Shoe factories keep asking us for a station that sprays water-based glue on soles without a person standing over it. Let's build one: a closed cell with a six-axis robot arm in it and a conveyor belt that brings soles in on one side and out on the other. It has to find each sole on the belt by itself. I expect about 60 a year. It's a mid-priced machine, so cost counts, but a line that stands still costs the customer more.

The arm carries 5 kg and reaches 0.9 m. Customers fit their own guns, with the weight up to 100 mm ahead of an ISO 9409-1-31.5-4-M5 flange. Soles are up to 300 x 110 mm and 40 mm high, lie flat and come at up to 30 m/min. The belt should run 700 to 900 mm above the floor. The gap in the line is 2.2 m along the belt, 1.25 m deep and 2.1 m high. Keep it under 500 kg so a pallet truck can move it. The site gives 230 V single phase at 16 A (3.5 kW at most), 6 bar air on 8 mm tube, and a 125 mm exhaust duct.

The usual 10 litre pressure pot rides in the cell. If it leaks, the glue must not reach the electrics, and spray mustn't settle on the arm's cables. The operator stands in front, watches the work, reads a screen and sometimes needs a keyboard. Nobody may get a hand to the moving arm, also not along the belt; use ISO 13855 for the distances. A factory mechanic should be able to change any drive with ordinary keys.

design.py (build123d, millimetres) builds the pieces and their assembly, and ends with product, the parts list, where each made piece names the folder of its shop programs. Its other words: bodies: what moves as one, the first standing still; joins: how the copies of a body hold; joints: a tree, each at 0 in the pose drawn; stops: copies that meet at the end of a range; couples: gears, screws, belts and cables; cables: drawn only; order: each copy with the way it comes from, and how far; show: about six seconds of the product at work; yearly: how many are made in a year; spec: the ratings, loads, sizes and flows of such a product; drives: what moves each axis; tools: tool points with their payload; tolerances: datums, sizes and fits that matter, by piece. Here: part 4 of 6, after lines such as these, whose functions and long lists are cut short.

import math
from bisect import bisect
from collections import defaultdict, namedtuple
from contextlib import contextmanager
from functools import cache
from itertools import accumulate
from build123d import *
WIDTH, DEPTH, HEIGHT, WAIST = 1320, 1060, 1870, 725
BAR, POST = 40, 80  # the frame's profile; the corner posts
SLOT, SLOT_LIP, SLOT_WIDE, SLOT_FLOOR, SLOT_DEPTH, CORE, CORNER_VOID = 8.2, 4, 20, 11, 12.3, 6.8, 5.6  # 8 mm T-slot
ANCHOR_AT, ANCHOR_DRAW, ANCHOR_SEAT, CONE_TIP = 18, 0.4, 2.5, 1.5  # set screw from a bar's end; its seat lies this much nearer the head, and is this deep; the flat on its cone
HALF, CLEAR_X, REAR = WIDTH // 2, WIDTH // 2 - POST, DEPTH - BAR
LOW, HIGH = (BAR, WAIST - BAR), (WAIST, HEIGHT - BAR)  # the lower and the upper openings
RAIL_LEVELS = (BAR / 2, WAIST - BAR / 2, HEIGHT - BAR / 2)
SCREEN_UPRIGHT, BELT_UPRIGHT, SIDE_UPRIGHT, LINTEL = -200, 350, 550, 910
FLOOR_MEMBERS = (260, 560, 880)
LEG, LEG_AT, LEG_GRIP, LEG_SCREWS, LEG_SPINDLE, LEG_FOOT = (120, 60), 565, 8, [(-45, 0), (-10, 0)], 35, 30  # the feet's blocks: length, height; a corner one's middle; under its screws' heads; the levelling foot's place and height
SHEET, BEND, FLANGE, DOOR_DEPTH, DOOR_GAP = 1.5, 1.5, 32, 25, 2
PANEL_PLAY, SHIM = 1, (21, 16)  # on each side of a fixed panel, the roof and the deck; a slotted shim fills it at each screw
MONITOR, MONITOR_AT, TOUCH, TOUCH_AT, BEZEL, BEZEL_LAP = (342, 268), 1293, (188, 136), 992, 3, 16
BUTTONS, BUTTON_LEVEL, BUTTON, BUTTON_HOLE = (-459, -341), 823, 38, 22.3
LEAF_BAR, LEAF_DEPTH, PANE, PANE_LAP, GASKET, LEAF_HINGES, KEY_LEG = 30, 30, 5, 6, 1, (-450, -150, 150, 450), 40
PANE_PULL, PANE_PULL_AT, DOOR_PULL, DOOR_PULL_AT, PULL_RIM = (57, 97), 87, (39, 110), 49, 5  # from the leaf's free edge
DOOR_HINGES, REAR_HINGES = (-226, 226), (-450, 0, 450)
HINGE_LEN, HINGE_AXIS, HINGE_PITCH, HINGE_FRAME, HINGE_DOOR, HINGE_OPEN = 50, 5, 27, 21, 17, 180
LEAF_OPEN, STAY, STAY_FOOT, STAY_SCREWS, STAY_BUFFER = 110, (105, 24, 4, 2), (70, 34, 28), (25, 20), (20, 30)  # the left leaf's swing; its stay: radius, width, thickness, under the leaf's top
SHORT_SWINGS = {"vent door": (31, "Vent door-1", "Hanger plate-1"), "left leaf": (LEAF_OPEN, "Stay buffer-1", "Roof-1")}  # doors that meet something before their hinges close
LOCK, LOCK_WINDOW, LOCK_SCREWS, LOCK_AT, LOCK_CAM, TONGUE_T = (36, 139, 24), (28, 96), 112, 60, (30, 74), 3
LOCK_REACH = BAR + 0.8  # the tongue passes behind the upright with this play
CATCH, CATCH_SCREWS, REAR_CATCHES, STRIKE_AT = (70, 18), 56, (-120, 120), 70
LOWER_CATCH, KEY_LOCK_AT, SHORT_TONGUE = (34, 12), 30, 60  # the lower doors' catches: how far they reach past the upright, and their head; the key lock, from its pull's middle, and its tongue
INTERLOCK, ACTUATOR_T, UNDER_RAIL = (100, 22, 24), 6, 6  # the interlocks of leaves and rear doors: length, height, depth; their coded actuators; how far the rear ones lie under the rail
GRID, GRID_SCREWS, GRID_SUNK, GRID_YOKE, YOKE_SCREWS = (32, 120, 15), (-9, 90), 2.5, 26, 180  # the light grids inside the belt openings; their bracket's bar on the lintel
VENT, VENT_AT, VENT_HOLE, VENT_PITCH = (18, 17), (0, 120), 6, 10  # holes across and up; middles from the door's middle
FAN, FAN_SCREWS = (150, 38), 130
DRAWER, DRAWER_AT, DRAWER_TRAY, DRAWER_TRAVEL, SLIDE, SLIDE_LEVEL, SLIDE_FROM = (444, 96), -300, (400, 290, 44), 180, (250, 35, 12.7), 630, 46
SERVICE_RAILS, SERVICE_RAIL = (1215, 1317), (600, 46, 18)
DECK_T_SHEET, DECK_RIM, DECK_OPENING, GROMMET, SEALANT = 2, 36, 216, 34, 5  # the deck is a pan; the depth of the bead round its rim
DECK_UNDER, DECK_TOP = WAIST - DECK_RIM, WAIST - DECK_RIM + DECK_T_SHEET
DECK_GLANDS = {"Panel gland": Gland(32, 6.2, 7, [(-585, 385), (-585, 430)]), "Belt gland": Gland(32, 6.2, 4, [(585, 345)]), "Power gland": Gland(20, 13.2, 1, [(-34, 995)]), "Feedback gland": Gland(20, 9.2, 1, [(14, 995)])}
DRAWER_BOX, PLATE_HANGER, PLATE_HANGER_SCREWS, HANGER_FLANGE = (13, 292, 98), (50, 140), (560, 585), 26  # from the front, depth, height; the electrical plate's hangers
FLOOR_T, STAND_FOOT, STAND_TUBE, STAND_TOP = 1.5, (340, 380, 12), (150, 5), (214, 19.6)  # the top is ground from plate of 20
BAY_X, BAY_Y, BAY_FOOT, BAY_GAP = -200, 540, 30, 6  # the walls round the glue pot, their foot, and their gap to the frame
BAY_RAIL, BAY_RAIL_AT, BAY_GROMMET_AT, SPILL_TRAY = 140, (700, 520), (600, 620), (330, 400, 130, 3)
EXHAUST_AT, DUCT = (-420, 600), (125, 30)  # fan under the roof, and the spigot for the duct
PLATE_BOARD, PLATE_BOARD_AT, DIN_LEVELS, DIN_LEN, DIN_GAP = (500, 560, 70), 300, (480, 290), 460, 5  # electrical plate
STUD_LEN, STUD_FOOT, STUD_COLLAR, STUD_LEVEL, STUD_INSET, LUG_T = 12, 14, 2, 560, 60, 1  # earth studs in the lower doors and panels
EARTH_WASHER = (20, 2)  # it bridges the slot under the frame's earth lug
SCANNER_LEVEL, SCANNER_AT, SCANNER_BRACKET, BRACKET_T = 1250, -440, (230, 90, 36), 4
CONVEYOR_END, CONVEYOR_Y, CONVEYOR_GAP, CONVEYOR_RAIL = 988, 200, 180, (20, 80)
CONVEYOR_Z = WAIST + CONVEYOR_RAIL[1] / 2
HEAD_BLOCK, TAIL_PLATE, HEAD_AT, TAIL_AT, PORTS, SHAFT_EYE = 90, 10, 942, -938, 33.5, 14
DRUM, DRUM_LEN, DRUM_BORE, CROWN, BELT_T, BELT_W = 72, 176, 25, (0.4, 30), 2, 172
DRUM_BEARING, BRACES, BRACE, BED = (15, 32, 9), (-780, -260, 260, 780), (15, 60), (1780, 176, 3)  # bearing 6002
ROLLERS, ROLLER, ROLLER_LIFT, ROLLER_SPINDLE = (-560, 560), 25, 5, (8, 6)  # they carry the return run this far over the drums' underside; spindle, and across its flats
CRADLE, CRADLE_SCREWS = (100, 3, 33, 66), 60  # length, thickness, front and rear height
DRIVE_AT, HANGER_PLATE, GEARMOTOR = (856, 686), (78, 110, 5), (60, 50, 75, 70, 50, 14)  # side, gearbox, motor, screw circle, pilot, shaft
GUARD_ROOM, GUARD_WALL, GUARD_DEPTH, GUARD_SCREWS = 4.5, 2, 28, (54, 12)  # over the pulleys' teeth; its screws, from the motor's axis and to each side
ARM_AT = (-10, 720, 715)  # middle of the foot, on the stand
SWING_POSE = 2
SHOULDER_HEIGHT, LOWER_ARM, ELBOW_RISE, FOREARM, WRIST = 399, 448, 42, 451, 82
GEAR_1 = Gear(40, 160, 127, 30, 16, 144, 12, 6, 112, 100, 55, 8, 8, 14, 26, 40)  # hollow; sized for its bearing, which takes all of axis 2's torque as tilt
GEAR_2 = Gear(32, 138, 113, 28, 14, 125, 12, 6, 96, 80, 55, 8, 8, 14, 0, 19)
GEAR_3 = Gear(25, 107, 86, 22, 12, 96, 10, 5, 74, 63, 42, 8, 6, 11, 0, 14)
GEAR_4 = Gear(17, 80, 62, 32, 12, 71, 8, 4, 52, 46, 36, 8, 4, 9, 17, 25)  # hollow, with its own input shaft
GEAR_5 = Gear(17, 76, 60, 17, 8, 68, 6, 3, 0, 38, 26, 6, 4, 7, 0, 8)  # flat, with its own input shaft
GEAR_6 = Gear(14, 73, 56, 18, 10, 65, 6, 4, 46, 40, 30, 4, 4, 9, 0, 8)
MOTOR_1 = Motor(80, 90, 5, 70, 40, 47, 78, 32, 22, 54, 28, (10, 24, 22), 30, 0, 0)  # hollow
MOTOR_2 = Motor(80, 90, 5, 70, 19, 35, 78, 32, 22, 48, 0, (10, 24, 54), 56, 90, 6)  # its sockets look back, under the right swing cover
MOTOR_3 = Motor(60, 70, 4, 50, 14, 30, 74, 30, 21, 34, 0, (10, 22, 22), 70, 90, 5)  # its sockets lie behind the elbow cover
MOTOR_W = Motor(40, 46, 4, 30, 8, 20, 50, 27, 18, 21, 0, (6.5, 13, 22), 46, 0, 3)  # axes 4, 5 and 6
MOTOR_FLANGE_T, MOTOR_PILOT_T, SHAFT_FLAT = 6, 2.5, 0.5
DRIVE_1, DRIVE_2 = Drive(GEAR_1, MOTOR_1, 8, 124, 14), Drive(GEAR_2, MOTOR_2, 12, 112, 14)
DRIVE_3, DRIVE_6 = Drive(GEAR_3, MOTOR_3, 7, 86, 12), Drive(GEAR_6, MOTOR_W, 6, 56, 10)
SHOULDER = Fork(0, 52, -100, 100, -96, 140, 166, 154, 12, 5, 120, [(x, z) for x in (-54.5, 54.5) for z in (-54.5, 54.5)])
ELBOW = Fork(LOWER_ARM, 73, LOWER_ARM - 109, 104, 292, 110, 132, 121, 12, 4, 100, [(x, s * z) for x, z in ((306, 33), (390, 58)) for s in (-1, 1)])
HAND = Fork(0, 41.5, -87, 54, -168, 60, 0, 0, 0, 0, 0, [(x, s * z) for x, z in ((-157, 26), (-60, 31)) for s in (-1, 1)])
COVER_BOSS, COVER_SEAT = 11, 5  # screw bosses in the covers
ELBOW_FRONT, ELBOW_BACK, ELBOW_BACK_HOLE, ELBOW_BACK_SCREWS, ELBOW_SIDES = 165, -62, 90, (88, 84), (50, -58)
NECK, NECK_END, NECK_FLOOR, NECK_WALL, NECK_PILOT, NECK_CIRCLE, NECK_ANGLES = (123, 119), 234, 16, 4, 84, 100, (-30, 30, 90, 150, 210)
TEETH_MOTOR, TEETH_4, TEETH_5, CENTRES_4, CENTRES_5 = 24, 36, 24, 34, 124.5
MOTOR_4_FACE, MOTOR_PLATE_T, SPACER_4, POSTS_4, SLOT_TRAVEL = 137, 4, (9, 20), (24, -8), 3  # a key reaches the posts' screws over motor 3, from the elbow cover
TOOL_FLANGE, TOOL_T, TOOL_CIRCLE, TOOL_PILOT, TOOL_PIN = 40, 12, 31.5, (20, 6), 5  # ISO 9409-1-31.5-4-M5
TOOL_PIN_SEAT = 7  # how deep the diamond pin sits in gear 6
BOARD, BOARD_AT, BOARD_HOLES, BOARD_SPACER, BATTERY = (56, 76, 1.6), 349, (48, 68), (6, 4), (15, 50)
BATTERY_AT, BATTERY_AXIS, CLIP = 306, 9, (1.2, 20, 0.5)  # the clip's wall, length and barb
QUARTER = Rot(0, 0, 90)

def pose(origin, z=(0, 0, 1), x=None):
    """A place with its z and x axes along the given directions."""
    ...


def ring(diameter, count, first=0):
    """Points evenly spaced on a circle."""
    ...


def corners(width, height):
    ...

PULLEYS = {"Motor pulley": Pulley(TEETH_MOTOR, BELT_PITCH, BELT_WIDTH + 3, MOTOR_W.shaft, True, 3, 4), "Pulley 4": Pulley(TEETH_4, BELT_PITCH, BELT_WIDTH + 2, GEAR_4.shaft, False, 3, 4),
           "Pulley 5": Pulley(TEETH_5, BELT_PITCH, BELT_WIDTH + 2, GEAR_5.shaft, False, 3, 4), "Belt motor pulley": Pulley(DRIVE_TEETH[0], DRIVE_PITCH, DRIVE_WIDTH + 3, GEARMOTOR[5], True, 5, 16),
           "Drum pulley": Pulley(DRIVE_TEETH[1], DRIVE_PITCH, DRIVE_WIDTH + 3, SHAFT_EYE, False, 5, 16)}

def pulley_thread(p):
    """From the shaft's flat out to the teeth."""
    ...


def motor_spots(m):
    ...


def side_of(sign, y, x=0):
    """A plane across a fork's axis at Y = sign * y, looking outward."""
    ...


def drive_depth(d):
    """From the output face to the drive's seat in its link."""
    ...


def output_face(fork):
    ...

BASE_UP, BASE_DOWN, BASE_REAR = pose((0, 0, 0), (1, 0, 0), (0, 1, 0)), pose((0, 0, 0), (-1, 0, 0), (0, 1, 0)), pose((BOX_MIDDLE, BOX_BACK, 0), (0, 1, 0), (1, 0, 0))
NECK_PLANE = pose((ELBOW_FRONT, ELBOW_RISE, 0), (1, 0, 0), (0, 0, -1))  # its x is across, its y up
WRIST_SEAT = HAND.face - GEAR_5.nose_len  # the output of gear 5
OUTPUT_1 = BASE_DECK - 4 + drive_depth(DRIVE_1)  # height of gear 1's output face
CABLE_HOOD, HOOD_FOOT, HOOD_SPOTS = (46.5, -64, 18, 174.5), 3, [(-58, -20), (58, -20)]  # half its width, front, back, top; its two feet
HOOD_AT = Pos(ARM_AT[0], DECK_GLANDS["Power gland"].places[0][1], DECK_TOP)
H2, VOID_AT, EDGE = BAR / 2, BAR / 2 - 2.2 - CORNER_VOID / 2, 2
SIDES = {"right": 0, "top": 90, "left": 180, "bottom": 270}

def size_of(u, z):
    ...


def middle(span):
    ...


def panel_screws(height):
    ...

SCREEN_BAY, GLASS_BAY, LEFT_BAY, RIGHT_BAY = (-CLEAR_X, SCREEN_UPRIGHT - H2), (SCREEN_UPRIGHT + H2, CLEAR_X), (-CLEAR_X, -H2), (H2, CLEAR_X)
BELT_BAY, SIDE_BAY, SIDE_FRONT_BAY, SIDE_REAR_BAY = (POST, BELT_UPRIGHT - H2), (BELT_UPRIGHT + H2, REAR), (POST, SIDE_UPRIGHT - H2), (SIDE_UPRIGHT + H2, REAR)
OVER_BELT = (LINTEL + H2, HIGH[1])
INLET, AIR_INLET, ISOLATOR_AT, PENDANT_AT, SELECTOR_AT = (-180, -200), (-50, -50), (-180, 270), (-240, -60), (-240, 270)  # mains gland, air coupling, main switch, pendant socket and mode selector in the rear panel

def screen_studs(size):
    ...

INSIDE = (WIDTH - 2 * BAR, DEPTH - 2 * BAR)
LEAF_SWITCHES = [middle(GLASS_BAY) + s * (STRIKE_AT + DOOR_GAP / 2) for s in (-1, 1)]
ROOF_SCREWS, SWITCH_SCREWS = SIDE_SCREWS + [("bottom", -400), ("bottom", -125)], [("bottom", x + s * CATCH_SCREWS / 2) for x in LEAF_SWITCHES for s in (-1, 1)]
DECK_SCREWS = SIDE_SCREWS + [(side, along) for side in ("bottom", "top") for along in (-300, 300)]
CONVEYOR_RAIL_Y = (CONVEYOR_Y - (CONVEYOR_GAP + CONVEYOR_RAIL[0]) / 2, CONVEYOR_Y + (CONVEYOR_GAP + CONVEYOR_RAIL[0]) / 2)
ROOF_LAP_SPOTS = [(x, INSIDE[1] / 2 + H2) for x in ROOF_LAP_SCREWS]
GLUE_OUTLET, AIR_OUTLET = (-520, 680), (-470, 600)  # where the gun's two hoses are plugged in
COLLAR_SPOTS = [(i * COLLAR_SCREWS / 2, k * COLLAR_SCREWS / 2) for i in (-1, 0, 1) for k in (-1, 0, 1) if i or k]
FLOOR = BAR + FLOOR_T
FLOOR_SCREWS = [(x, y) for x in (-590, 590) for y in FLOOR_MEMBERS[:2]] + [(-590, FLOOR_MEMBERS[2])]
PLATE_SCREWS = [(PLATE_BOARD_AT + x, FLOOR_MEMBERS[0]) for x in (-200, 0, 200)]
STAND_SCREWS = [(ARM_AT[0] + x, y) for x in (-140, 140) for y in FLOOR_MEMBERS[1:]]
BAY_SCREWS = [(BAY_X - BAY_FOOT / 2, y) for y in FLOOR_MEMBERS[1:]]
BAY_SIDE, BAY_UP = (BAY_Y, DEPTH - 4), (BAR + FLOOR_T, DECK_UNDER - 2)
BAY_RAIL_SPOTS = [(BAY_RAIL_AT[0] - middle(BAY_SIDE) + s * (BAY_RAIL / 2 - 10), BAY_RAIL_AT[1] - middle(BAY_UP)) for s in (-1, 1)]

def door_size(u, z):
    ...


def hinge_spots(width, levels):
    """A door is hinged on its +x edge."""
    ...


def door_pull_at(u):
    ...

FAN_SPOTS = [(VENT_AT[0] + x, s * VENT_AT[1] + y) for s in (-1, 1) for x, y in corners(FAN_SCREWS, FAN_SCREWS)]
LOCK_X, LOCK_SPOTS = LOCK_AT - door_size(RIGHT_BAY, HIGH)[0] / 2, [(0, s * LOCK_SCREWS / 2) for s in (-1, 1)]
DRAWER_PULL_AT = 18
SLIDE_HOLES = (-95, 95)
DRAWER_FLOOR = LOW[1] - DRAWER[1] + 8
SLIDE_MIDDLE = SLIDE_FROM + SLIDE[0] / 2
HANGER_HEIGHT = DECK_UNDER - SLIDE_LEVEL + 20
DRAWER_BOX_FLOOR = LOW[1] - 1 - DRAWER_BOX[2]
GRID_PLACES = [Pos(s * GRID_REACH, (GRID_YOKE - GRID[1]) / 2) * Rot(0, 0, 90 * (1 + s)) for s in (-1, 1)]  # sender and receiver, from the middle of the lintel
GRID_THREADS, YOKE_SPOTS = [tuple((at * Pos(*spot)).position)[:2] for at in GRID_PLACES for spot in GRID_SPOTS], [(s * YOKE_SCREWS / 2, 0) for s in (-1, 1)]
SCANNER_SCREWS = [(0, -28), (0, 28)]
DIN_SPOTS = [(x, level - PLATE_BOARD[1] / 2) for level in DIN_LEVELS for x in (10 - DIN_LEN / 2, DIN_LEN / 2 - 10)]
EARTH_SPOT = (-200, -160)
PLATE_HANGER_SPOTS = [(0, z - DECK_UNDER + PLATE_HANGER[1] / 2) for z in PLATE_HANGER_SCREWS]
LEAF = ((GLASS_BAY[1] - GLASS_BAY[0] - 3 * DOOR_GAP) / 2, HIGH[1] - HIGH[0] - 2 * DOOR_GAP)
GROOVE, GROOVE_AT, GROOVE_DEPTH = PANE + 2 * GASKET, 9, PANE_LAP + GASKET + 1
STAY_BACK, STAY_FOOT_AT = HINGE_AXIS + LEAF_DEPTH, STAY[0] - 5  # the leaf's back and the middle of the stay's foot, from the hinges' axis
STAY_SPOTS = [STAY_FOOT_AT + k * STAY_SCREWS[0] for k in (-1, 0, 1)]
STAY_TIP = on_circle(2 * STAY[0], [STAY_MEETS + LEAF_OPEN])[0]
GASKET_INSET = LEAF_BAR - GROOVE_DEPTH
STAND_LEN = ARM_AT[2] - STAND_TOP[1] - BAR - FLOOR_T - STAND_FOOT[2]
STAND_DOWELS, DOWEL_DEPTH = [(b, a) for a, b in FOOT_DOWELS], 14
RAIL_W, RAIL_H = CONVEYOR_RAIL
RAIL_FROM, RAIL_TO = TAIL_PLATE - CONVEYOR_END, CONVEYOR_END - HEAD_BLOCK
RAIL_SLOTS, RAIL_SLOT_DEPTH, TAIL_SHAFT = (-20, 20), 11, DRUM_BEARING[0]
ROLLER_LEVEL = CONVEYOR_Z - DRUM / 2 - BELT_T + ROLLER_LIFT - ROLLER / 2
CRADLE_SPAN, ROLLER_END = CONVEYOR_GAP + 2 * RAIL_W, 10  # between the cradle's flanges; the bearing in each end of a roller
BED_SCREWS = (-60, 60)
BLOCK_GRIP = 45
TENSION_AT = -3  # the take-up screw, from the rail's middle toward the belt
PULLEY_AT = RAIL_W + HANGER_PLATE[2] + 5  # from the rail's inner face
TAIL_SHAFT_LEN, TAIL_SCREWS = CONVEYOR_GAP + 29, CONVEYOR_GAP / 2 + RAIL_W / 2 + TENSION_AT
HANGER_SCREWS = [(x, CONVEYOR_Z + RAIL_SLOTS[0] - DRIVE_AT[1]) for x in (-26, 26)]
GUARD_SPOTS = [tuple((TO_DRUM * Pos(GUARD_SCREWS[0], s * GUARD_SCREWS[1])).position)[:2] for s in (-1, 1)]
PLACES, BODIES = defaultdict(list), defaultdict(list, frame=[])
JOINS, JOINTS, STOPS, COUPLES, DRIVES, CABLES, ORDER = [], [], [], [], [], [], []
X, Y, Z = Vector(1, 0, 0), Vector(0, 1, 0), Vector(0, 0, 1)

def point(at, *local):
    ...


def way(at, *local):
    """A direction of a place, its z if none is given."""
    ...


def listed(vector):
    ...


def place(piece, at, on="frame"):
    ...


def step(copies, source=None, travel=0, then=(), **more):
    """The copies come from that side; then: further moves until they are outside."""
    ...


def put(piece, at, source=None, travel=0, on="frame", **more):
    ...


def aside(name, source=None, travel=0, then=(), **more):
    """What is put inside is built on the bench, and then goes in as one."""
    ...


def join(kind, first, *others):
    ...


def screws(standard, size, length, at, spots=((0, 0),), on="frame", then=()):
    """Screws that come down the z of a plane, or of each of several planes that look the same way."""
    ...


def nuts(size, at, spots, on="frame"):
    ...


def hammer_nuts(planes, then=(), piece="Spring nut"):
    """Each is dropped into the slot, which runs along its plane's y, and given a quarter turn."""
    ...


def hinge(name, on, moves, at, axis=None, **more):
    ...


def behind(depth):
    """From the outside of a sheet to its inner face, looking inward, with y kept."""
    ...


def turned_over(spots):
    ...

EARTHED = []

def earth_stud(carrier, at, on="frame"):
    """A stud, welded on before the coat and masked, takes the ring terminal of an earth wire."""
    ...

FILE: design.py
def earth_sheet(sheet, at, width, on="frame", edge=1):
    """Inside a lower door or panel, near its +x or -x edge."""
    earth_stud(sheet, at * Pos(edge * (width / 2 - STUD_INSET), (STUD_LEVEL - middle(LOW)) * way(at, 0, 1, 0).Z) * behind(SHEET), on)


def coupling(at, thickness):
    put("Hose coupling", at, way(at), 14)
    put("Lock nut M16", at * behind(thickness), -way(at), 12)


# ---------------------------------------------------------------- frame
WALLS = {"front": (-Y, X), "right": (X, Y), "rear": (Y, -X), "left": (-X, -Y)}  # outward, and to the right as seen from outside


def on_wall(wall, u, z):
    """A place on a wall's outer face; u is the cell's x on the front and rear, its y on the sides."""
    out, right = WALLS[wall]
    return Location(Plane({"front": (u, 0, z), "rear": (u, DEPTH, z), "right": (HALF, u, z), "left": (-HALF, u, z)}[wall], x_dir=right, z_dir=out))


def bar_at(centre, along, out):
    return Location(Plane(centre, x_dir=out.cross(along), z_dir=along))


def wall_bar(wall, u, z, along):
    return bar_at((on_wall(wall, u, z) * Pos(0, 0, -H2)).position, along, WALLS[wall][0])


ANCHORED = []


def anchor(bar, length, end, source=None, travel=ANCHOR_AT + 8):
    """A T-anchor in one end of a bar."""
    at = bar * pose((0, 0, end * length / 2), (0, 0, -end), (-end, 0, 0))
    ANCHORED.append((put("Anchor", at, source or way(bar, 0, 0, end), travel), point(at, 0, 0, -H2)))


def set_screws(bar, length):
    top = CORE / 2 - 0.05 - ANCHOR_SEAT + ANCHOR_DRAW + CONE_TIP / 2 + 10
    step([place("Cone screw", bar * pose((0, top, end * (length / 2 - ANCHOR_AT)), (0, 1, 0))) for end in (-1, 1)], way(bar, 0, 1, 0), H2)


def ladder(wall, rail, span, uprights):
    """Three rails and the two uprights between them, with anchors ready in the rails' ends."""
    along = X if wall in ("front", "rear") else Y
    rails = [wall_bar(wall, middle(span), level, along) for level in RAIL_LEVELS]
    put(rail, rails[0])
    for piece, u, z, above in zip(("Lower upright", "Upper upright"), uprights, (LOW, HIGH), rails[1:]):
        bar, length = wall_bar(wall, u, middle(z), Z), z[1] - z[0]
        anchor(bar, length, -1, -along, u - span[0] + 10)
        put(piece, bar, Z, ANCHOR_AT + 8)
        if u == BELT_UPRIGHT:
            lintel, short = wall_bar(wall, middle(BELT_BAY), LINTEL, Y), BELT_BAY[1] - BELT_BAY[0]
            anchor(lintel, short, 1, Z, HIGH[1] - LINTEL + 10)
            put("Lintel", lintel, -Y, ANCHOR_AT + 8)
            anchor(lintel, short, -1)
            set_screws(lintel, short)
        anchor(bar, length, 1)
        set_screws(bar, length)
        put(rail, above, -along, span[1] - u + 22)
    for bar in rails:
        for end in (-1, 1):
            anchor(bar, span[1] - span[0], end)
        set_screws(bar, span[1] - span[0])


def frame():
    ladder("front", "Long rail", (-CLEAR_X, CLEAR_X), (0, SCREEN_UPRIGHT))
    posts = [(Pos(s * (HALF - BAR), BAR) * Rot(0, 0, 45 * (s - 1)), "Corner post", "Corner cap") for s in (-1, 1)] + [(Pos(s * (HALF - BAR), DEPTH - H2), "Rear post", "Rear cap") for s in (-1, 1)]
    copies = [put(piece, at, Z, HEIGHT) for at, piece, _ in posts[:2]]
    for wall in ("left", "right"):
        with aside(f"{wall} ladder", Z, HEIGHT):
            ladder(wall, "Side rail", (POST, REAR), (SIDE_UPRIGHT, BELT_UPRIGHT))
    for y in FLOOR_MEMBERS:
        with aside(f"floor member at {y}", Y, DEPTH - y + 20):
            bar = bar_at((0, y, H2), X, Y)
            put("Floor member", bar)
            for x in sorted(x for x, at in STAND_SCREWS if at == y):
                put("Slot nut", pose((x, y, BAR), x=(0, 1, 0)), X, HALF - x)
            for end in (-1, 1):
                anchor(bar, INSIDE[0], end)
            set_screws(bar, INSIDE[0])
    with aside("rear frame", Z, HEIGHT):
        ladder("rear", "Long rail", (-CLEAR_X, CLEAR_X), (0, 0))
        copies += [put(piece, at, Z, HEIGHT) for at, piece, _ in posts[2:]]
    for (at, _, cap), post in zip(posts, copies):
        join("glue", put(cap, at * Pos(0, 0, HEIGHT), Z, 5), post)
    lengths = {"Long rail": 2 * CLEAR_X, "Side rail": REAR - POST, "Upper upright": HIGH[1] - HIGH[0]}
    for copy, inside in ANCHORED:  # the set screw's cone draws the anchor, which clamps the slot's lips
        bars = [f"{piece}-{k + 1}" for piece, length in lengths.items() for k, at in enumerate(PLACES[piece]) if all(abs(v) < size for v, size in zip(point(at.inverse(), *inside), (1, 1, length / 2)))]
        join("clamp", copy, (bars or [min(zip(posts, copies), key=lambda p: math.dist(point(p[0][0])[:2], inside[:2]))[1]])[0])


def stand_on_feet():
    """One under each corner, where post and rail both rest on it, and two under the stand, between a pallet truck's forks."""
    corner_feet = [(s * LEG_AT, y, s) for y in (H2, DEPTH - H2) for s in (-1, 1)]
    for x, y, out in corner_feet + [(ARM_AT[0], y, 1) for y in FLOOR_MEMBERS[1:]]:
        at = pose((x, y, 0), (0, 0, -1), (out, 0, 0))
        hammer_nuts([at * Pos(*spot) * QUARTER for spot in LEG_SCREWS])
        put("Foot block", at, -Z, 20)
        screws("ISO4762", 5, 16, at * Pos(0, 0, LEG_GRIP), LEG_SCREWS)
        put("Levelling foot", at * Pos(LEG_SPINDLE, 0, LEG[1]), -Z, 30)


def flange_planes(at, size, spots):
    """The faces of the bars that a tray's flanges are screwed to."""
    return [at * Rot(0, 0, SIDES[side]) * pose((size[side in ("top", "bottom")] / 2, along, -H2), (-1, 0, 0), (0, 0, 1)) for side, along in spots]


def shim(plane, then):
    """It is pushed in from inside, between bar and flange."""
    put("Shim", plane, way(plane, -1, 0, 0), SHIM[0] + 2, then=then)


@contextmanager
def screwed_tray(at, size, spots, way_out, thickness=SHEET, play=PANEL_PLAY):
    """way_out gives, for the plane of a screw, the moves that take it out of the cell."""
    planes = flange_planes(at, size, spots)
    for plane in planes:
        hammer_nuts([plane], way_out(plane))
    yield
    for plane in planes:
        if play:
            shim(plane, way_out(plane))
        screws("ISO7380", 5, 10, plane * Pos(0, 0, play + thickness), then=way_out(plane))


@contextmanager
def fixed_panel(piece, wall, u, z):
    """What the panel carries is fitted on the bench."""
    at, size = on_wall(wall, middle(u), middle(z)), size_of(u, z)
    with screwed_tray(at, size, [(side, along) for side in ("left", "right") for along in panel_screws(size[1])], lambda _: [way(at) * -FLANGE, Z * HEIGHT]), aside(f"{wall} {piece.lower()}", way(at), 60):
        sheet = put(piece, at)
        if z == LOW:
            earth_sheet(sheet, at, size[0], edge=-1 if piece == "Inlet panel" else 1)
        yield sheet, at


def plain_panel(piece, wall, u, z):
    with fixed_panel(piece, wall, u, z):
        pass


# ---------------------------------------------------------------- doors
CAUGHT = {}


def hang(name, at, width, levels, on_sheet, build, locked=False):
    """A door, hinged on its +x edge, is built with its hinges and then screwed to the frame. A locked one is hooked in behind the upright by its tongue."""
    hinges = [at * Pos(width / 2 + DOOR_GAP / 2, level) for level in levels]
    spots = [(HINGE_FRAME, s * HINGE_PITCH / 2) for s in (-1, 1)]
    hammer_nuts([h * Pos(*spot) for h in hinges for spot in spots])
    hooked = {"turn": {"at": point(at, -width / 2, 0, 0), "axis": listed(way(at, 0, -1, 0)), "angle": 40}} if locked else {}
    with aside(name, way(at), 100, **hooked):
        leaf = build()
        pairs = [step([place("Hinge frame leaf", h), place("Hinge door leaf", h, name)], way(at), 10) for h in hinges]
        screws("ISO10642", 5, 12, at * Pos(0, 0, HINGE_AXIS), hinge_spots(width, levels), name)
        if on_sheet:
            nuts(5, at * behind(SHEET), turned_over(hinge_spots(width, levels)), name)
    screws("ISO10642", 5, 16, [h * Pos(0, 0, HINGE_AXIS) for h in hinges], spots)
    end, *between = SHORT_SWINGS.get(name, (HINGE_OPEN, *pairs[0]))
    hinge(name, "frame", name, hinges[0] * Pos(0, 0, HINGE_AXIS), way(at, 0, 1, 0), range=[0, end], holds_by="hand")  # it swings freely, and shut a magnet holds it
    STOPS.append({"joint": name, "at": end, "between": between})
    return leaf


def catch(piece, wall, u, z, toward):
    """On the inner face of the bar at u and z; toward: the way to the door that it holds. A leaf's switch sits on the roof's flange."""
    inward, on_roof = -WALLS[wall][0], piece == "Leaf switch"
    at = Location(Plane((on_wall(wall, u, z) * Pos(0, 0, -BAR - (PANEL_PLAY + SHEET) * on_roof)).position, x_dir=inward.cross(toward), z_dir=inward))
    spots, through_door = [(s * CATCH_SCREWS / 2, 0) for s in (-1, 1)], [toward * 70, inward * -150]
    hammer_nuts([at * Pos(*spot) * QUARTER for spot in spots if not on_roof], through_door)
    copy = put(piece, at, inward, 4, then=through_door)
    screws("ISO7380", 5, 12 if on_roof else 10, at * Pos(0, 0, 2), spots, then=[inward * INTERLOCK[2]] * (piece != "Door catch") + through_door)
    CAUGHT[copy] = at
    return copy


def sheet_door(name, piece, wall, u, z, hinged_right, magnet):
    at, width = on_wall(wall, middle(u), middle(z)) * Rot(0, 0, 0 if hinged_right else 180), door_size(u, z)[0]
    rear, lock, keyed, meets = piece == "Rear door", name + " lock", z == LOW and name != "left door", []  # the glue bay needs no key
    upright = Rot(0, 0, 180 * (rear and not hinged_right))  # both rear locks stand the same way up
    lock_at, pull_at = at * Pos(LOCK_X, 0) * upright, at * Pos(door_pull_at(u), 0) * Rot(0, 0, 180)
    spindle = lock_at * Pos(0, LOCK_CAM[0]) if rear else at * Pos(door_pull_at(u), -KEY_LOCK_AT)

    def tongue(then=()):
        put("Lock tongue" if rear else "Short tongue", spindle * upright * Pos(0, 0, -LOCK_REACH - TONGUE_T), -way(at), 10, lock, then=then)
        screws("ISO7380", 5, 10, spindle * behind(LOCK_REACH + TONGUE_T), on=lock, then=then)

    def build():
        sheet = put(piece, at, on=name)
        if rear or keyed:
            parts = (("Lock case", lock_at), "Lock handle") if rear else (("Lock pull", pull_at), "Lock barrel")
            case, handle = step([place(*parts[0], name), place(parts[1], spindle, lock)], way(at), BAR + 6)
            hinge(lock, name, lock, spindle, range=[0, 90], holds_by=[case, handle])
            if rear:
                screws("ISO7380", 4, 8, lock_at * behind(SHEET), LOCK_SPOTS, name)
            else:
                join("snap", case, sheet)  # such a case is also clamped to the sheet by a screwed bridge
        else:
            join("snap", put("Door pull", pull_at, way(at), 20, name), sheet)
        if rear:
            meets.append(put("Rear door actuator", CAUGHT[magnet] * Pos(0, -H2 - UNDER_RAIL - INTERLOCK[1] / 2, SHEET - BAR), -way(at), 30, name))
            join("glue", meets[0], sheet)
        else:
            earth_sheet(sheet, at, width, name)
        if keyed:
            tongue()
        if name == "vent door":
            for s in (-1, 1):
                put("Fan", at * Pos(VENT_AT[0], s * VENT_AT[1]) * behind(SHEET), -way(at), 40, name)
            screws("ISO7380", 4, 10, at, FAN_SPOTS, name)
        return sheet

    sheet = hang(name, at, width, REAR_HINGES if rear else DOOR_HINGES, True, build, keyed)
    if rear or keyed:
        JOINTS[-1]["after"] = {lock: 90}
    if rear:
        tongue([X * (CLEAR_X - 200 - spindle.position.X), Y * -DEPTH])
    STOPS.append({"joint": name, "at": 0, "between": [*(meets or [sheet]), magnet]})


def leaf_stay():
    """It is screwed to the left leaf from inside, before the right leaf is hung."""
    at, name, past_leaf = Pos(GLASS_BAY[0] + DOOR_GAP / 2, -HINGE_AXIS, HIGH[1] - DOOR_GAP - STAY[3]), "left leaf", [Z * -90, X * 510, Y * -200]
    with aside("leaf stay", Y, 5, past_leaf):
        put("Leaf stay", at, on=name)
        put("Stay buffer", at * Pos(*STAY_TIP), Z, 10, name)
        screws("ISO7380", 6, 12, at * Pos(*STAY_TIP) * behind(STAY[2]), on=name)
    screws("ISO7380", 4, 8, [at * pose((x, STAY_BACK + STAY[2], STAY[3] - STAY_SCREWS[1]), (0, 1, 0)) for x in STAY_SPOTS], on=name, then=past_leaf)


def glazed_leaf(name, sign, magnet):
    at = on_wall("front", middle(GLASS_BAY) + sign * (LEAF[0] + DOOR_GAP) / 2, middle(HIGH)) * Rot(0, 0, 90 * (1 - sign))
    edge = lambda side: at * Rot(0, 0, SIDES[side]) * pose((LEAF[side in ("top", "bottom")] / 2, 0, 0), (0, -1, 0), (-1, 0, 0))
    corner = lambda a, b: at * Pos(a * LEAF[0] / 2, b * LEAF[1] / 2) * Rot(0, 0, {(-1, -1): 0, (1, -1): 90, (1, 1): 180, (-1, 1): 270}[a, b])

    def gasket(piece, side):
        return put(piece, edge(side) * Pos(GASKET_INSET, GROOVE_AT), way(edge(side), 1, 0, 0), 12, name)

    def stile(piece, side, a):
        bar = put(piece, edge(side), on=name)
        join("glue", gasket("Long gasket", side), bar)
        keys = [put("Corner key", corner(a, b), way(at, 0, b, 0), KEY_LEG + 22, name) for b in (-1, 1)]
        join("glue", bar, *keys)
        return keys

    def build():
        keys, rails = stile("Hinge stile", "right", 1), []
        for side in ("bottom", "top"):
            with aside(f"{name} {side} rail", way(at, -1, 0, 0), KEY_LEG + 22):
                rails.append(put("Stay rail" if (name, side) == ("left leaf", "bottom") else "Leaf rail", edge(side), on=name))  # the left leaf is the right one upside down
                join("glue", gasket("Short gasket", side), rails[-1])
        pane_at = at * Pos(0, 0, PANE / 2 - GROOVE_AT)
        pane = put("Pane", pane_at, way(at, -1, 0, 0), LEAF[0], name)
        with aside(f"{name} free stile", way(at, -1, 0, 0), KEY_LEG + 22):
            keys += stile("Leaf stile", "left", -1)
        for k, key in enumerate(keys):
            join("glue", key, rails[k % 2])
        join("snap", put("Pane pull", pane_at * Pos(PANE_PULL_AT - LEAF[0] / 2, 0) * Rot(0, 0, 180), way(at), 24, name), pane)
        strike = put("Leaf actuator", at * Pos(STRIKE_AT - LEAF[0] / 2, sign * (LEAF[1] - INTERLOCK[1] - 4) / 2) * behind(LEAF_DEPTH), -way(at), 5, name)
        join("glue", strike, rails[sign > 0])
        return strike

    STOPS.append({"joint": name, "at": 0, "between": [hang(name, at, LEAF[0], LEAF_HINGES, False, build), magnet]})


LOWER_DOORS = [("front door", "Front door", "front", RIGHT_BAY, True, 0, 520, X), ("vent door", "Vent door", "right", SIDE_FRONT_BAY, False, SIDE_UPRIGHT, 520, -Y), ("right door", "Side door", "right", SIDE_REAR_BAY, True, SIDE_UPRIGHT, 600, Y),
               ("left vent door", "Vent door", "left", SIDE_FRONT_BAY, True, SIDE_UPRIGHT, 520, -Y), ("left door", "Side door", "left", SIDE_REAR_BAY, False, SIDE_UPRIGHT, 600, Y)]
LOWER_CATCHES = {}


def lower_catches():
    for name, _, wall, _, _, upright, level, toward in LOWER_DOORS:
        LOWER_CATCHES[name] = catch("Door catch", wall, upright, level, toward)


def lower_doors():
    """The four of the electrics open only with a key."""
    for name, piece, wall, u, hinged_right, *_ in LOWER_DOORS:
        sheet_door(name, piece, wall, u, LOW, hinged_right, LOWER_CATCHES[name])


def doors():
    for name, u, x in (("rear left door", LEFT_BAY, REAR_CATCHES[0]), ("rear right door", RIGHT_BAY, REAR_CATCHES[1])):
        sheet_door(name, "Rear door", "rear", u, HIGH, x < 0, catch("Rear door switch", "rear", x, RAIL_LEVELS[2], -Z))
    for name, sign, x in zip(("left leaf", "right leaf"), (-1, 1), LEAF_SWITCHES):
        glazed_leaf(name, sign, catch("Leaf switch", "front", x, RAIL_LEVELS[2], -Z))
        if sign < 0:
            leaf_stay()


# ---------------------------------------------------------------- the base of the cabinet
PLATE_AT = on_wall("rear", PLATE_BOARD_AT, FLOOR + PLATE_BOARD[1] / 2) * Pos(0, 0, FLOOR_MEMBERS[0] + PLATE_BOARD[2] / 2 - DEPTH)
PLATE_FACE = PLATE_AT * behind(DECK_T_SHEET)
DEVICES = [{"Terminal block": (60, 70, 45), "Breaker": (54, 85, 70), "Mains filter": (50, 110, 80), "Contactor": (45, 90, 90), "Second contactor": (45, 90, 90), "Belt driver": (50, 150, 130)},
           {"Power supply": (63, 125, 115), "Fuse block": (42, 90, 80), "Safety relay": (23, 100, 115), "Guard controller": (45, 100, 115), "PLC": (130, 100, 75), "Ethernet switch": (40, 110, 80), "Earth bar": (56, 50, 45)}]
AIR_DEVICES = {"Air regulator": (40, 110, 70), "Air valve": (22, 90, 70)}
DEVICE_AT = {piece: PLATE_FACE * Pos(20 - DIN_LEN / 2 + end - size[0] / 2 - DIN_GAP, level - PLATE_BOARD[1] / 2)
             for row, level in zip(DEVICES, DIN_LEVELS) for (piece, size), end in zip(row.items(), accumulate(s[0] + DIN_GAP for s in row.values()))}
BAY_AT = pose((BAY_X, middle(BAY_SIDE), middle(BAY_UP)), (1, 0, 0))
BAY_RAIL_FACE = BAY_AT * Pos(BAY_RAIL_AT[0] - middle(BAY_SIDE), BAY_RAIL_AT[1] - middle(BAY_UP)) * behind(SHEET)
DEVICE_AT |= {piece: BAY_RAIL_FACE * Pos(x, 0) for piece, x in zip(AIR_DEVICES, (-25, 30))}
DEVICE_SIZE = DEVICES[0] | DEVICES[1] | AIR_DEVICES
INLET_AT = on_wall("rear", middle(LEFT_BAY), middle(LOW))
# The controller stands on its side, so that it slides out through the right door.
CONTROLLER, CONTROLLER_AT, COMPUTER, COMPUTER_AT, POT_AT = (442, 310, 449), (390, 795), (330, 300, 170), (-400, 350), (-415, 800)


def cabinet_base():
    top = lambda spots, z=BAR: [pose((*spot, z), x=(0, 1, 0)) for spot in spots]
    hammer_nuts(top(FLOOR_SCREWS + PLATE_SCREWS + BAY_SCREWS))
    floor = put("Floor", Pos(0, DEPTH / 2, FLOOR), Z, HEIGHT)
    screws("ISO7380", 5, 10, top(FLOOR_SCREWS, FLOOR))
    lower_catches()
    plain_panel("Drawer panel", "front", LEFT_BAY, LOW)
    plain_panel("Rear panel", "rear", RIGHT_BAY, LOW)
    with fixed_panel("Inlet panel", "rear", LEFT_BAY, LOW) as (_, at):
        put("Mains gland", at * Pos(*INLET), Y, 12)
        put("Lock nut M20", at * Pos(*INLET) * behind(SHEET), -Y, 12)
        coupling(at * Pos(*AIR_INLET), SHEET)
        put("Pendant socket", at * Pos(*PENDANT_AT), Y, 16)
        put("Lock nut M20", at * Pos(*PENDANT_AT) * behind(SHEET), -Y, 16)
        put("Isolator", at * Pos(*ISOLATOR_AT, -SHEET), -Y, 40)
        put("Isolator handle", at * Pos(*ISOLATOR_AT), Y, 10)
        put("Mode selector", at * Pos(*SELECTOR_AT), Y, 50)
        put("Button nut", at * Pos(*SELECTOR_AT) * behind(SHEET), -Y, 48)
    with aside("bay wall", -Y, BAR + 5, [Z * HEIGHT]):
        wall = put("Bay wall", BAY_AT)
        rail = put("Short DIN rail", BAY_RAIL_FACE, -X, 20)
        screws("ISO7380", 5, 10, BAY_AT * behind(SHEET + 1), turned_over(BAY_RAIL_SPOTS))
        nuts(5, BAY_AT, BAY_RAIL_SPOTS)
        join("snap", put("Bay grommet", pose((BAY_X, *BAY_GROMMET_AT), (1, 0, 0)), X, 8), wall)
    screws("ISO7380", 5, 10, top(BAY_SCREWS, FLOOR + SHEET))
    for piece in AIR_DEVICES:
        join("snap", put(piece, DEVICE_AT[piece], -X, 20, then=[Z * HEIGHT]), rail)
    with aside("stand", Z, HEIGHT):  # fillet welds all round
        plate = put("Stand top", Pos(*ARM_AT))
        column = put("Stand column", Pos(*ARM_AT[:2], FLOOR + STAND_FOOT[2]), -Z, 10)
        join("weld", column, plate, put("Stand collar", Pos(*ARM_AT[:2], DECK_UNDER), -Z, STAND_LEN), put("Stand foot", Pos(*ARM_AT[:2], FLOOR), -Z, 10))
        earth_stud(column, pose((ARM_AT[0] + STAND_TUBE[0] / 2, ARM_AT[1], STUD_LEVEL), (1, 0, 0)))
    screws("ISO4762", 8, 25, top(STAND_SCREWS, FLOOR + STAND_FOOT[2]))
    bond, by_door = on_wall("front", 0, middle(LOW)) * behind(BAR), [X * 300, Y * -100]  # the frame's earth: the teeth of nut and washer cut through the anodising
    hammer_nuts([bond], by_door)
    put("Earthing washer", bond, Y, 5, then=by_door)
    put("Earth lug", bond * Pos(0, 0, EARTH_WASHER[1]), Y, 5, then=by_door)
    screws("ISO7380", 5, 12, bond * Pos(0, 0, EARTH_WASHER[1] + LUG_T), then=by_door)
    EARTHED.append(("frame", bond * Pos(0, 0, EARTH_WASHER[1])))
    join("press", "Stand top-1", *step([place("Dowel 8x24", Pos(*ARM_AT) * Pos(x, y, -DOWEL_DEPTH)) for x, y in STAND_DOWELS], Z, 16))
    with aside("electrical plate", Z, HEIGHT):
        put("Electrical plate", PLATE_AT)
        rails = [put("DIN rail", PLATE_FACE * Pos(0, level - PLATE_BOARD[1] / 2), -Y, 80) for level in DIN_LEVELS]
        screws("ISO7380", 5, 10, PLATE_FACE * Pos(0, 0, 1), DIN_SPOTS)
        nuts(5, PLATE_AT, DIN_SPOTS)
        for rail, row in zip(rails, DEVICES):
            for piece in row:
                join("snap", put(piece, DEVICE_AT[piece], -Y, 80), rail)
        put("Earth lug", PLATE_FACE * Pos(-EARTH_SPOT[0], EARTH_SPOT[1]), -Y, 80)
        screws("ISO7380", 5, 10, PLATE_FACE * Pos(-EARTH_SPOT[0], EARTH_SPOT[1], LUG_T))
        nuts(5, PLATE_AT, [EARTH_SPOT])
    screws("ISO7380", 5, 12, top(PLATE_SCREWS, FLOOR + DECK_T_SHEET))
    return floor


def loose_units(floor):
    """Each goes in, and comes out again, through its side door."""
    join("rests", put("Arm controller", Pos(*CONTROLLER_AT, FLOOR), Z, 5, then=[X * HALF]), floor)
    join("rests", put("Computer", Pos(*COMPUTER_AT, FLOOR), Z, 10, then=[X * -HALF]), floor)
    with aside("glue pot", Z, 10, [X * -HALF]):
        pan = put("Spill tray", Pos(*POT_AT, FLOOR))
        join("rests", put("Glue pot", Pos(*POT_AT, FLOOR + SPILL_TRAY[3]), Z, SPILL_TRAY[2]), pan)
    join("rests", pan, floor)


SLIDES = [pose((DRAWER_AT + s * (DRAWER_TRAY[0] / 2 + SLIDE[2]), SLIDE_MIDDLE, SLIDE_LEVEL), (-s, 0, 0), (0, 1, 0)) for s in (-1, 1)]
PLATE_HANGERS = [pose((PLATE_BOARD_AT + s * PLATE_BOARD[0] / 2, FLOOR_MEMBERS[0], DECK_UNDER - PLATE_HANGER[1] / 2), (-s, 0, 0), (0, -s, 0)) for s in (-1, 1)]
DECK_AT, CRADLES = pose((0, DEPTH / 2, DECK_UNDER), (0, 0, -1)), []


def deck_and_drawer():
    with screwed_tray(DECK_AT * Pos(0, 0, BAR - DECK_RIM), INSIDE, DECK_SCREWS, lambda _: [Z * HEIGHT], DECK_T_SHEET), aside("deck", Z, HEIGHT - WAIST + 200):
        deck = put("Deck", DECK_AT)
        for slide, s in zip(SLIDES, (1, -1)):  # spot welds
            join("weld", put("Drawer hanger", slide * Rot(0, 0, 90 * (1 - s)) * Pos(0, HANGER_HEIGHT / 2 - 20), -Z, 40), deck)
        join("weld", deck, *step([place("Plate hanger", at) for at in PLATE_HANGERS], -Z, 40))
        CRADLES.extend(step([place("Roller cradle", pose((x, CONVEYOR_Y, DECK_TOP), (0, 0, -1))) for x in ROLLERS], Z, 40))
        join("weld", deck, *CRADLES)
        join("weld", deck, *step([place("Earth stud", HOOD_AT * Pos(*spot)) for spot in HOOD_SPOTS], Z, 5))  # the same studs hold the cable hood, without a hole in the deck
        earth_stud(deck, DECK_AT * Pos(PLATE_BOARD_AT, 100))
        for spot in (GLUE_OUTLET, AIR_OUTLET):
            coupling(Pos(*spot, DECK_TOP), DECK_T_SHEET)
    screws("ISO7380", 8, 12, Pos(*ARM_AT[:2], DECK_TOP), COLLAR_SPOTS)  # with thread sealant
    for at in PLATE_HANGERS:
        screws("ISO7380", 5, 10, at * behind(DECK_T_SHEET), PLATE_HANGER_SPOTS, then=[Y * -120, X * (PLATE_BOARD_AT - at.position.X), Y * -200])
        step([place("Nut M5", at * Pos(*spot, DECK_T_SHEET)) for spot in PLATE_HANGER_SPOTS], way(at), 14, [Y * -300])
    for piece, gland in DECK_GLANDS.items():
        for x, y in gland.places:
            put(piece, Pos(x, y, DECK_TOP), Z, 14)
            put(f"Lock nut M{gland.thread}", pose((x, y, DECK_UNDER), (0, 0, -1)), -Z, 30, then=[X * math.copysign(WIDTH, x - BAY_X)])
    join("glue", put("Rim sealant", DECK_AT, in_place="poured"), deck)
    join("glue", put("Stand sealant", Pos(*ARM_AT[:2], DECK_TOP), in_place="poured"), deck, "Stand top-1")
    spots = [(x, 0) for x in SLIDE_HOLES]
    with aside("drawer", -Y, DRAWER_TRAY[1] + 20):
        front_at, tray_at = on_wall("front", DRAWER_AT, LOW[1] - DRAWER[1] / 2), pose((DRAWER_AT, SHEET + DRAWER_TRAY[1] / 2, DRAWER_FLOOR), (0, 0, -1), (-1, 0, 0))
        front, pan = put("Drawer front", front_at, on="drawer"), put("Drawer tray", tray_at, Y, 20, "drawer")
        join("weld", front, pan)  # spot welds
        join("snap", put("Door pull", front_at * Pos(0, DRAWER_PULL_AT) * QUARTER, -Y, 20, "drawer"), front)
        for slide in SLIDES:
            pair = step([place("Slide rail", slide), place("Slide runner", slide, "drawer")], -way(slide), 15)
            screws("ISO7380", 4, 8, slide * Pos(0, 0, SLIDE[2] + SHEET), spots, "drawer")
        join("rests", put("Keyboard", tray_at * Pos(0, -30) * behind(SHEET), Z, 50, "drawer"), pan)
    put("Drawer box", pose((DRAWER_AT, DRAWER_BOX[0] + DRAWER_BOX[1] / 2, DRAWER_BOX_FLOOR), (0, 0, -1), (-1, 0, 0)), -Z, 240, then=[Y * 100, X * -HALF])
    for slide in SLIDES:
        screws("ISO7380", 4, 8, slide * behind(DECK_T_SHEET + SHEET), spots, then=[Z * -240, Y * 60, X * -WIDTH])
    JOINTS.append({"name": "drawer", "type": "slide", "on": "frame", "moves": "drawer", "at": point(SLIDES[1], 0, 0, 6), "axis": [0, -1, 0], "range": [0, DRAWER_TRAVEL], "holds_by": "hand"})  # the slides' own detent keeps it shut
    STOPS.extend({"joint": "drawer", "at": end, "between": pair} for end in (0, DRAWER_TRAVEL))


SCANNER_PLANE = on_wall("front", SCANNER_AT, SCANNER_LEVEL) * Pos(0, 0, H2 - BELT_UPRIGHT)


def light_grid(wall):
    """Beams across a belt opening, just inside the frame, from the belt to the lintel."""
    at = on_wall(wall, middle(BELT_BAY), LINTEL) * behind(BAR)
    up = [way(at) * 20, Z * HEIGHT]
    hammer_nuts([at * Pos(*spot) * QUARTER for spot in YOKE_SPOTS], up)
    with aside(f"{wall} light grid", way(at), 5, up):
        put("Grid bracket", at)
        for piece, spot in zip(("Grid sender", "Grid receiver"), GRID_PLACES):
            put(piece, at * spot * Pos(0, 0, BRACKET_T), way(at), 10)
        screws("ISO4762", 3, 16, at * Pos(0, 0, BRACKET_T + GRID[2] - GRID_SUNK), GRID_THREADS)
    screws("ISO7380", 5, 12, at * Pos(0, 0, BRACKET_T), YOKE_SPOTS, then=up)


def panels():
    for wall in ("left", "right"):
        light_grid(wall)
    bracket = on_wall("front", BAR - HALF + SCANNER_BRACKET[0] / 2, SCANNER_LEVEL) * Pos(0, 0, H2 - BELT_UPRIGHT)
    with screwed_tray(bracket, SCANNER_BRACKET[:2], [("left", y) for _, y in SCANNER_SCREWS], lambda _: [X * 20, Z * HEIGHT], BRACKET_T, 0):
        put("Scanner bracket", bracket, X, 20, then=[Z * HEIGHT])
    put("Scanner", SCANNER_PLANE, -Y, 20)
    screws("ISO7380", 5, 12, SCANNER_PLANE * behind(BRACKET_T), SCANNER_SCREWS)
    with fixed_panel("Screen panel", "front", SCREEN_BAY, HIGH):
        for piece, size, level in (("Monitor", MONITOR, MONITOR_AT), ("Touch panel", TOUCH, TOUCH_AT)):
            at = on_wall("front", middle(SCREEN_BAY), level)
            put(piece, at, -Y, 55)
            nuts(4, at * behind(SHEET), screen_studs(size))
        for piece, x in zip(("Stop button", "Start button"), BUTTONS):
            put(piece, on_wall("front", x, BUTTON_LEVEL), -Y, 50)
            put("Button nut", on_wall("front", x, BUTTON_LEVEL) * behind(SHEET), Y, 48)
    with fixed_panel("Side panel", "left", SIDE_BAY, HIGH) as (sheet, at):
        for level in SERVICE_RAILS:  # spot welds
            join("weld", put("Service rail", at * Pos(18 - (SIDE_BAY[1] - SIDE_BAY[0] - SERVICE_RAIL[0]) / 2, level - middle(HIGH), -SHEET), X, 40), sheet)
    plain_panel("Side panel", "right", SIDE_BAY, HIGH)
    for wall in ("left", "right"):
        plain_panel("Belt panel", wall, BELT_BAY, OVER_BELT)
    roof = Pos(0, DEPTH / 2, HEIGHT)
    switches, exhaust = flange_planes(roof, INSIDE, SWITCH_SCREWS), Pos(*EXHAUST_AT, HEIGHT + SHEET)
    hammer_nuts(switches, [Z * 50])
    hammer_nuts([roof * Pos(*spot) * QUARTER for spot in ROOF_LAP_SPOTS])
    with screwed_tray(roof, INSIDE, ROOF_SCREWS, lambda p: [way(p) * 80, Z * -80, Y * DEPTH]), aside("roof", Z, FAN[1] + 5):
        put("Roof", roof * Pos(0, 0, SHEET))
        put("Fan", exhaust * behind(SHEET), -Z, 40)
        put("Duct spigot", exhaust, Z, 10)
        screws("ISO7380", 4, 10, exhaust * Pos(0, 0, 1), corners(FAN_SCREWS, FAN_SCREWS))
    screws("ISO7380", 5, 10, roof * Pos(0, 0, SHEET), ROOF_LAP_SPOTS)
    for plane in switches:
        shim(plane, [Z * -40, Y * -150])


# ---------------------------------------------------------------- conveyor
def pulley(piece, at, source, travel, on, then=()):
    """It slides onto its shaft, and its set screw bears on the flat."""
    p, copy = PULLEYS[piece], put(piece, at, source, travel, on)
    flat, rim = pulley_thread(p)
    screws("ISO4026", p.screw, p.screw_len, at * pose(flat, (1, 0, 0)) * Pos(0, 0, p.screw_len), on=on, then=[way(at, rim[0], 0, 0), *then])
    return copy


def ball_bearing(size, at, source, inner_on, outer_on, travel=20):
    return step([place(f"Bearing {size} inner ring", at, inner_on), place(f"Bearing {size} outer ring", at, outer_on)], source, travel)


GEARMOTOR_AT = pose((DRIVE_AT[0], CONVEYOR_RAIL_Y[1] + RAIL_W / 2, DRIVE_AT[1]), (0, 1, 0), (-1, 0, 0))

def conveyor():
    rails = [pose((0, y, CONVEYOR_Z), (1, 0, 0), (0, s, 0)) for y, s in zip(CONVEYOR_RAIL_Y, (-1, 1))]
    over = lambda x, s, y=0: pose((x, CONVEYOR_Y + s * y, CONVEYOR_Z), (0, s, 0), (1, 0, 0))
    brace_screws = lambda s: screws("ISO4762", 4, 20, over(0, s, CONVEYOR_GAP / 2 + RAIL_W - RAIL_SLOT_DEPTH), [(x, y) for x in BRACES for y in RAIL_SLOTS])
    feet, rollers = [pose((x + s * CRADLE_SCREWS / 2, CONVEYOR_Y + CRADLE_SPAN / 2, CONVEYOR_Z + RAIL_SLOTS[0]), (0, 1, 0)) for x in ROLLERS for s in (-1, 1)], {}
    for name, x, cradle in zip(("left roller", "right roller"), ROLLERS, CRADLES):
        at = pose((x, CONVEYOR_Y, ROLLER_LEVEL), (0, 1, 0))
        spindle, rollers[name] = step([place("Roller spindle", at), place("Roller shell", at, name)], Z, 60)
        join("rests", spindle, cradle)
        hinge(name, "frame", name, at)
    with aside("conveyor", Z, 2 * ROLLER_LIFT, [X * (HALF + CONVEYOR_END + 10)]):  # it stands on the frame's side rails
        put("Conveyor rail", rails[1])
        step([place("Brace", over(x, -1)) for x in BRACES], -Y, 10)
        brace_screws(1)
        put("Conveyor rail", rails[0], -Y, 10)
        brace_screws(-1)
        bed = Pos(0, CONVEYOR_Y, CONVEYOR_Z + DRUM / 2)
        put("Slider bed", bed, Z, 10)
        screws("ISO10642", 3, 10, bed, [(x, y) for x in BRACES for y in BED_SCREWS])
        step([place("Slot strip", rails[0] * Pos(RAIL_W / 2, y)) for y in RAIL_SLOTS], X, RAIL_TO - RAIL_FROM + 5)
        with aside("tail drum", -X, 90):
            tail = put("Drum", over(TAIL_AT, 1), on="tail drum")
            rings = [ball_bearing("6002", over(TAIL_AT, s, DRUM_LEN / 2 - DRUM_BEARING[2]), s * Y, "frame", "tail drum") for s in (-1, 1)]
            join("press", tail, *[outer for _, outer in rings])
            put("Tail shaft", over(TAIL_AT, 1), Y, TAIL_SHAFT_LEN)
            for s in (-1, 1):  # rings are chosen at assembly for 0.2 of end play; both are drawn 2 thick
                put("Drum spacer", over(TAIL_AT, s, DRUM_LEN / 2), s * Y, 20)
        ends = [pose((RAIL_FROM, y, CONVEYOR_Z), (-1, 0, 0), (0, s, 0)) for y, s in zip(CONVEYOR_RAIL_Y, (-1, 1))]
        step([place("Tail plate", at) for at in ends], -X, 10)
        screws("ISO4762", 6, 20, [at * Pos(0, 0, TAIL_PLATE - 6) for at in ends], [(0, -PORTS), (0, PORTS)])
        screws("ISO4762", 6, 55, [at * Pos(TENSION_AT, 0, TAIL_PLATE - 6) for at in ends])
        with aside("head drum", X, 20):
            head = put("Drum", over(HEAD_AT, 1), on="head drum")
            for piece, s in (("Front journal", -1), ("Drive journal", 1)):
                journal = put(piece, over(HEAD_AT, s, DRUM_LEN / 2), s * Y, 12, "head drum")
                inner, outer = ball_bearing("6002", over(HEAD_AT, s, CONVEYOR_GAP / 2), s * Y, "head drum", "frame", 50)
                join("press", journal, head, inner)
                put("Head block", over(HEAD_AT, -s, -CONVEYOR_GAP / 2), s * Y, 50)
        screws("ISO4762", 6, 60, [pose((RAIL_TO + BLOCK_GRIP, y, CONVEYOR_Z + z), (1, 0, 0)) for y in CONVEYOR_RAIL_Y for z in (-PORTS, PORTS)])
        belt = put("Conveyor belt", over(TAIL_AT, 1, -BELT_W / 2), in_place="threaded")
        hammer_nuts([at * QUARTER for at in feet], piece="Hammer nut")
    screws("ISO7380", 5, 12, [at * Pos(0, 0, CRADLE[1]) for at in feet], then=[Y * 20, Z * HEIGHT])
    hammer_nuts([GEARMOTOR_AT * Pos(*spot) * QUARTER for spot in HANGER_SCREWS], piece="Hammer nut")
    pulley_at = Pos(0, 0, PULLEY_AT - RAIL_W)
    with aside("belt motor", Y, 160):
        put("Hanger plate", GEARMOTOR_AT)
        case, shaft = step([place("Gear motor", GEARMOTOR_AT), place("Gear motor shaft", GEARMOTOR_AT, "belt motor")], -Y, 30)
        screws("ISO10642", 5, 12, GEARMOTOR_AT * Pos(0, 0, HANGER_PLATE[2]), ring(GEARMOTOR[3], 4, 45))
    screws("ISO7380", 5, 12, GEARMOTOR_AT * Pos(0, 0, HANGER_PLATE[2]), HANGER_SCREWS)
    small = pulley("Belt motor pulley", GEARMOTOR_AT * pulley_at, Y, 22, "belt motor", [Y * 60])
    large = pulley("Drum pulley", over(HEAD_AT, 1, CONVEYOR_GAP / 2 + RAIL_W) * pulley_at, Y, 22, "head drum")
    drive_belt = put("Drive belt", pose(point(GEARMOTOR_AT * pulley_at, 0, 0, 1), (0, 1, 0), (HEAD_AT - DRIVE_AT[0], 0, CONVEYOR_Z - DRIVE_AT[1])), in_place="threaded")
    put("Belt guard", GEARMOTOR_AT * Pos(0, 0, HANGER_PLATE[2]), Y, GUARD_DEPTH + 5)
    screws("ISO4762", 4, 10, GEARMOTOR_AT * Pos(0, 0, HANGER_PLATE[2] + COVER_SEAT + 0.5), GUARD_SPOTS)
    hinge("belt", "frame", "head drum", over(HEAD_AT, 1)), hinge("tail drum", "frame", "tail drum", over(TAIL_AT, 1)), hinge("belt motor", "frame", "belt motor", GEARMOTOR_AT)
    COUPLES.extend([{"follows": "tail drum", "drive": "belt", "between": [tail, head], "belt": belt}, {"follows": "belt motor", "drive": "belt", "between": [small, large], "belt": drive_belt}])
    COUPLES.extend({"follows": name, "drive": "belt", "between": [shell, head], "belt": belt, "crossed": True} for name, shell in rollers.items())
    DRIVES.append({"joint": "belt", "by": [case, shaft], "rated": 11, "peak": 33, "speed": 950, "brake": False})


# ---------------------------------------------------------------- arm
FOOT_AT = Pos(*ARM_AT)
TURNED = FOOT_AT * Rot(0, 0, SWING_POSE)
BASE_AT = FOOT_AT * pose((0, 0, 0), (-1, 0, 0), (0, 0, 1))
SHOULDER_AT = TURNED * pose((0, 0, SHOULDER_HEIGHT), (0, 1, 0), (0, 0, 1))  # the swing and the lower arm
ELBOW_AT = TURNED * pose((0, 0, SHOULDER_HEIGHT + LOWER_ARM), (-1, 0, 0), (0, -1, 0))
WRIST_CENTRE = TURNED * Pos(0, -FOREARM, SHOULDER_HEIGHT + LOWER_ARM + ELBOW_RISE)
FOREARM_AT, WRIST_AT = WRIST_CENTRE * pose((0, 0, 0), (0, 0, 1), (0, -1, 0)), WRIST_CENTRE * pose((0, 0, 0), (0, -1, 0), (0, 0, -1))
NECK_AT = ELBOW_AT * NECK_PLANE
LINKS = ("frame", "swing", "lower arm", "elbow", "forearm", "wrist", "tool flange")
GEAR_AT = {1: BASE_AT * BASE_UP * Pos(0, 0, OUTPUT_1), 2: SHOULDER_AT * side_of(-1, output_face(SHOULDER)), 3: ELBOW_AT * Pos(0, 0, output_face(ELBOW)) * QUARTER,
           4: NECK_AT * Pos(0, 0, NECK_FLOOR + GEAR_4.flange_t + GEAR_4.nose_len), 5: FOREARM_AT * pose((0, -WRIST_SEAT, 0), (0, 1, 0)), 6: WRIST_AT * Pos(0, 0, WRIST - TOOL_T) * QUARTER}
ARM_DRIVES = {1: DRIVE_1, 2: DRIVE_2, 3: DRIVE_3, 6: DRIVE_6}
END_SCREWS = {3: 8, 5: 12, 6: 12}  # lengths, by size
MOTOR_AT = {n: GEAR_AT[n] * Pos(0, 0, -drive_depth(d) - d.hub_len) for n, d in ARM_DRIVES.items()}
MOTOR_AT |= {4: NECK_AT * Pos(0, -CENTRES_4, MOTOR_4_FACE - ELBOW_FRONT) * QUARTER, 5: FOREARM_AT * pose((-CENTRES_5, -HAND.face, 0), (0, -1, 0), (-1, 0, 0))}
GEARS, MOTORS = dict(enumerate((GEAR_1, GEAR_2, GEAR_3, GEAR_4, GEAR_5, GEAR_6), 1)), dict(enumerate((MOTOR_1, MOTOR_2, MOTOR_3, MOTOR_W, MOTOR_W, MOTOR_W), 1))
CARRIER = {1: "frame", 2: "lower arm", 3: "elbow", 4: "elbow", 5: "forearm", 6: "wrist"}  # the link that carries motor and gear housing
OUTPUT = {1: "swing", 2: "swing", 3: "lower arm", 4: "forearm", 5: "wrist", 6: "tool flange"}
# range from the arm's zero, speed, gear ratio, rated and peak torque
AXES = {1: ((-170, 170), 288, 80, 136, 400), 2: ((-100, 130), 240, 120, 178, 450), 3: ((-200, 70), 300, 100, 87, 200), 4: ((-270, 270), 400, 50, 17, 44), 5: ((-130, 130), 405, 80, 15, 29), 6: ((-400, 400), 600, 50, 7, 23)}
BOARD_PLANE, BATTERY_PLANE = (SHOULDER_AT * side_of(1, ELBOW.face, x) for x in (BOARD_AT, BATTERY_AT))


def motor_name(n):
    return f"Motor {n}" if n < 4 else "Wrist motor"


def gear(n, source=None, travel=0, turn=0, wave=None):
    """A strain wave unit goes in whole, or over its wave generator. Gear 6 gets its pin first, while an anvil can stand in the open cup behind the output."""
    at, spins = GEAR_AT[n], f"input {n}" if n in (4, 5) else f"rotor {n}"
    parts = [place(f"Gear {n} {part}", at, CARRIER[n]) for part in ("circular spline", "crossed roller bearing", "seal")]
    output = place(f"Gear {n} flexspline", at * Rot(0, 0, turn), OUTPUT[n])
    parts += [output] if wave else [output, wave := place(f"Gear {n} wave generator", at, spins)]
    if n == 6:
        with aside("gear 6 with its pin", source, travel):
            step(parts)
            join("press", put("Diamond pin", at * Pos(TOOL_CIRCLE / 2, 0, -TOOL_PIN_SEAT), source, 10, OUTPUT[n]), output)
    else:
        step(parts, source, travel)
    hinge(spins, CARRIER[n], spins, at * Pos(0, 0, -GEARS[n].nose_len))
    COUPLES.append({"follows": spins, "drive": f"axis {n}", "ratio": -AXES[n][2], "between": [wave, output], "unit": True})


def motor(n, length, travel=45):
    """The motor with its brake and encoder, and its screws."""
    at, m = MOTOR_AT[n], MOTORS[n]
    stator, _, encoder, rotor = step([place(f"{motor_name(n)} {part}", at, CARRIER[n]) for part in ("stator", "brake", "encoder")] + [place(f"{motor_name(n)} rotor", at, f"rotor {n}")], -way(at), travel)
    screws("ISO4762", m.screw, length, at * behind(MOTOR_FLANGE_T), turned_over(motor_spots(m)), CARRIER[n])
    DRIVES.append({"joint": f"axis {n}", "by": [stator, rotor], "rated": AXES[n][3], "peak": AXES[n][4], "speed": AXES[n][1], "brake": True})
    return rotor, encoder
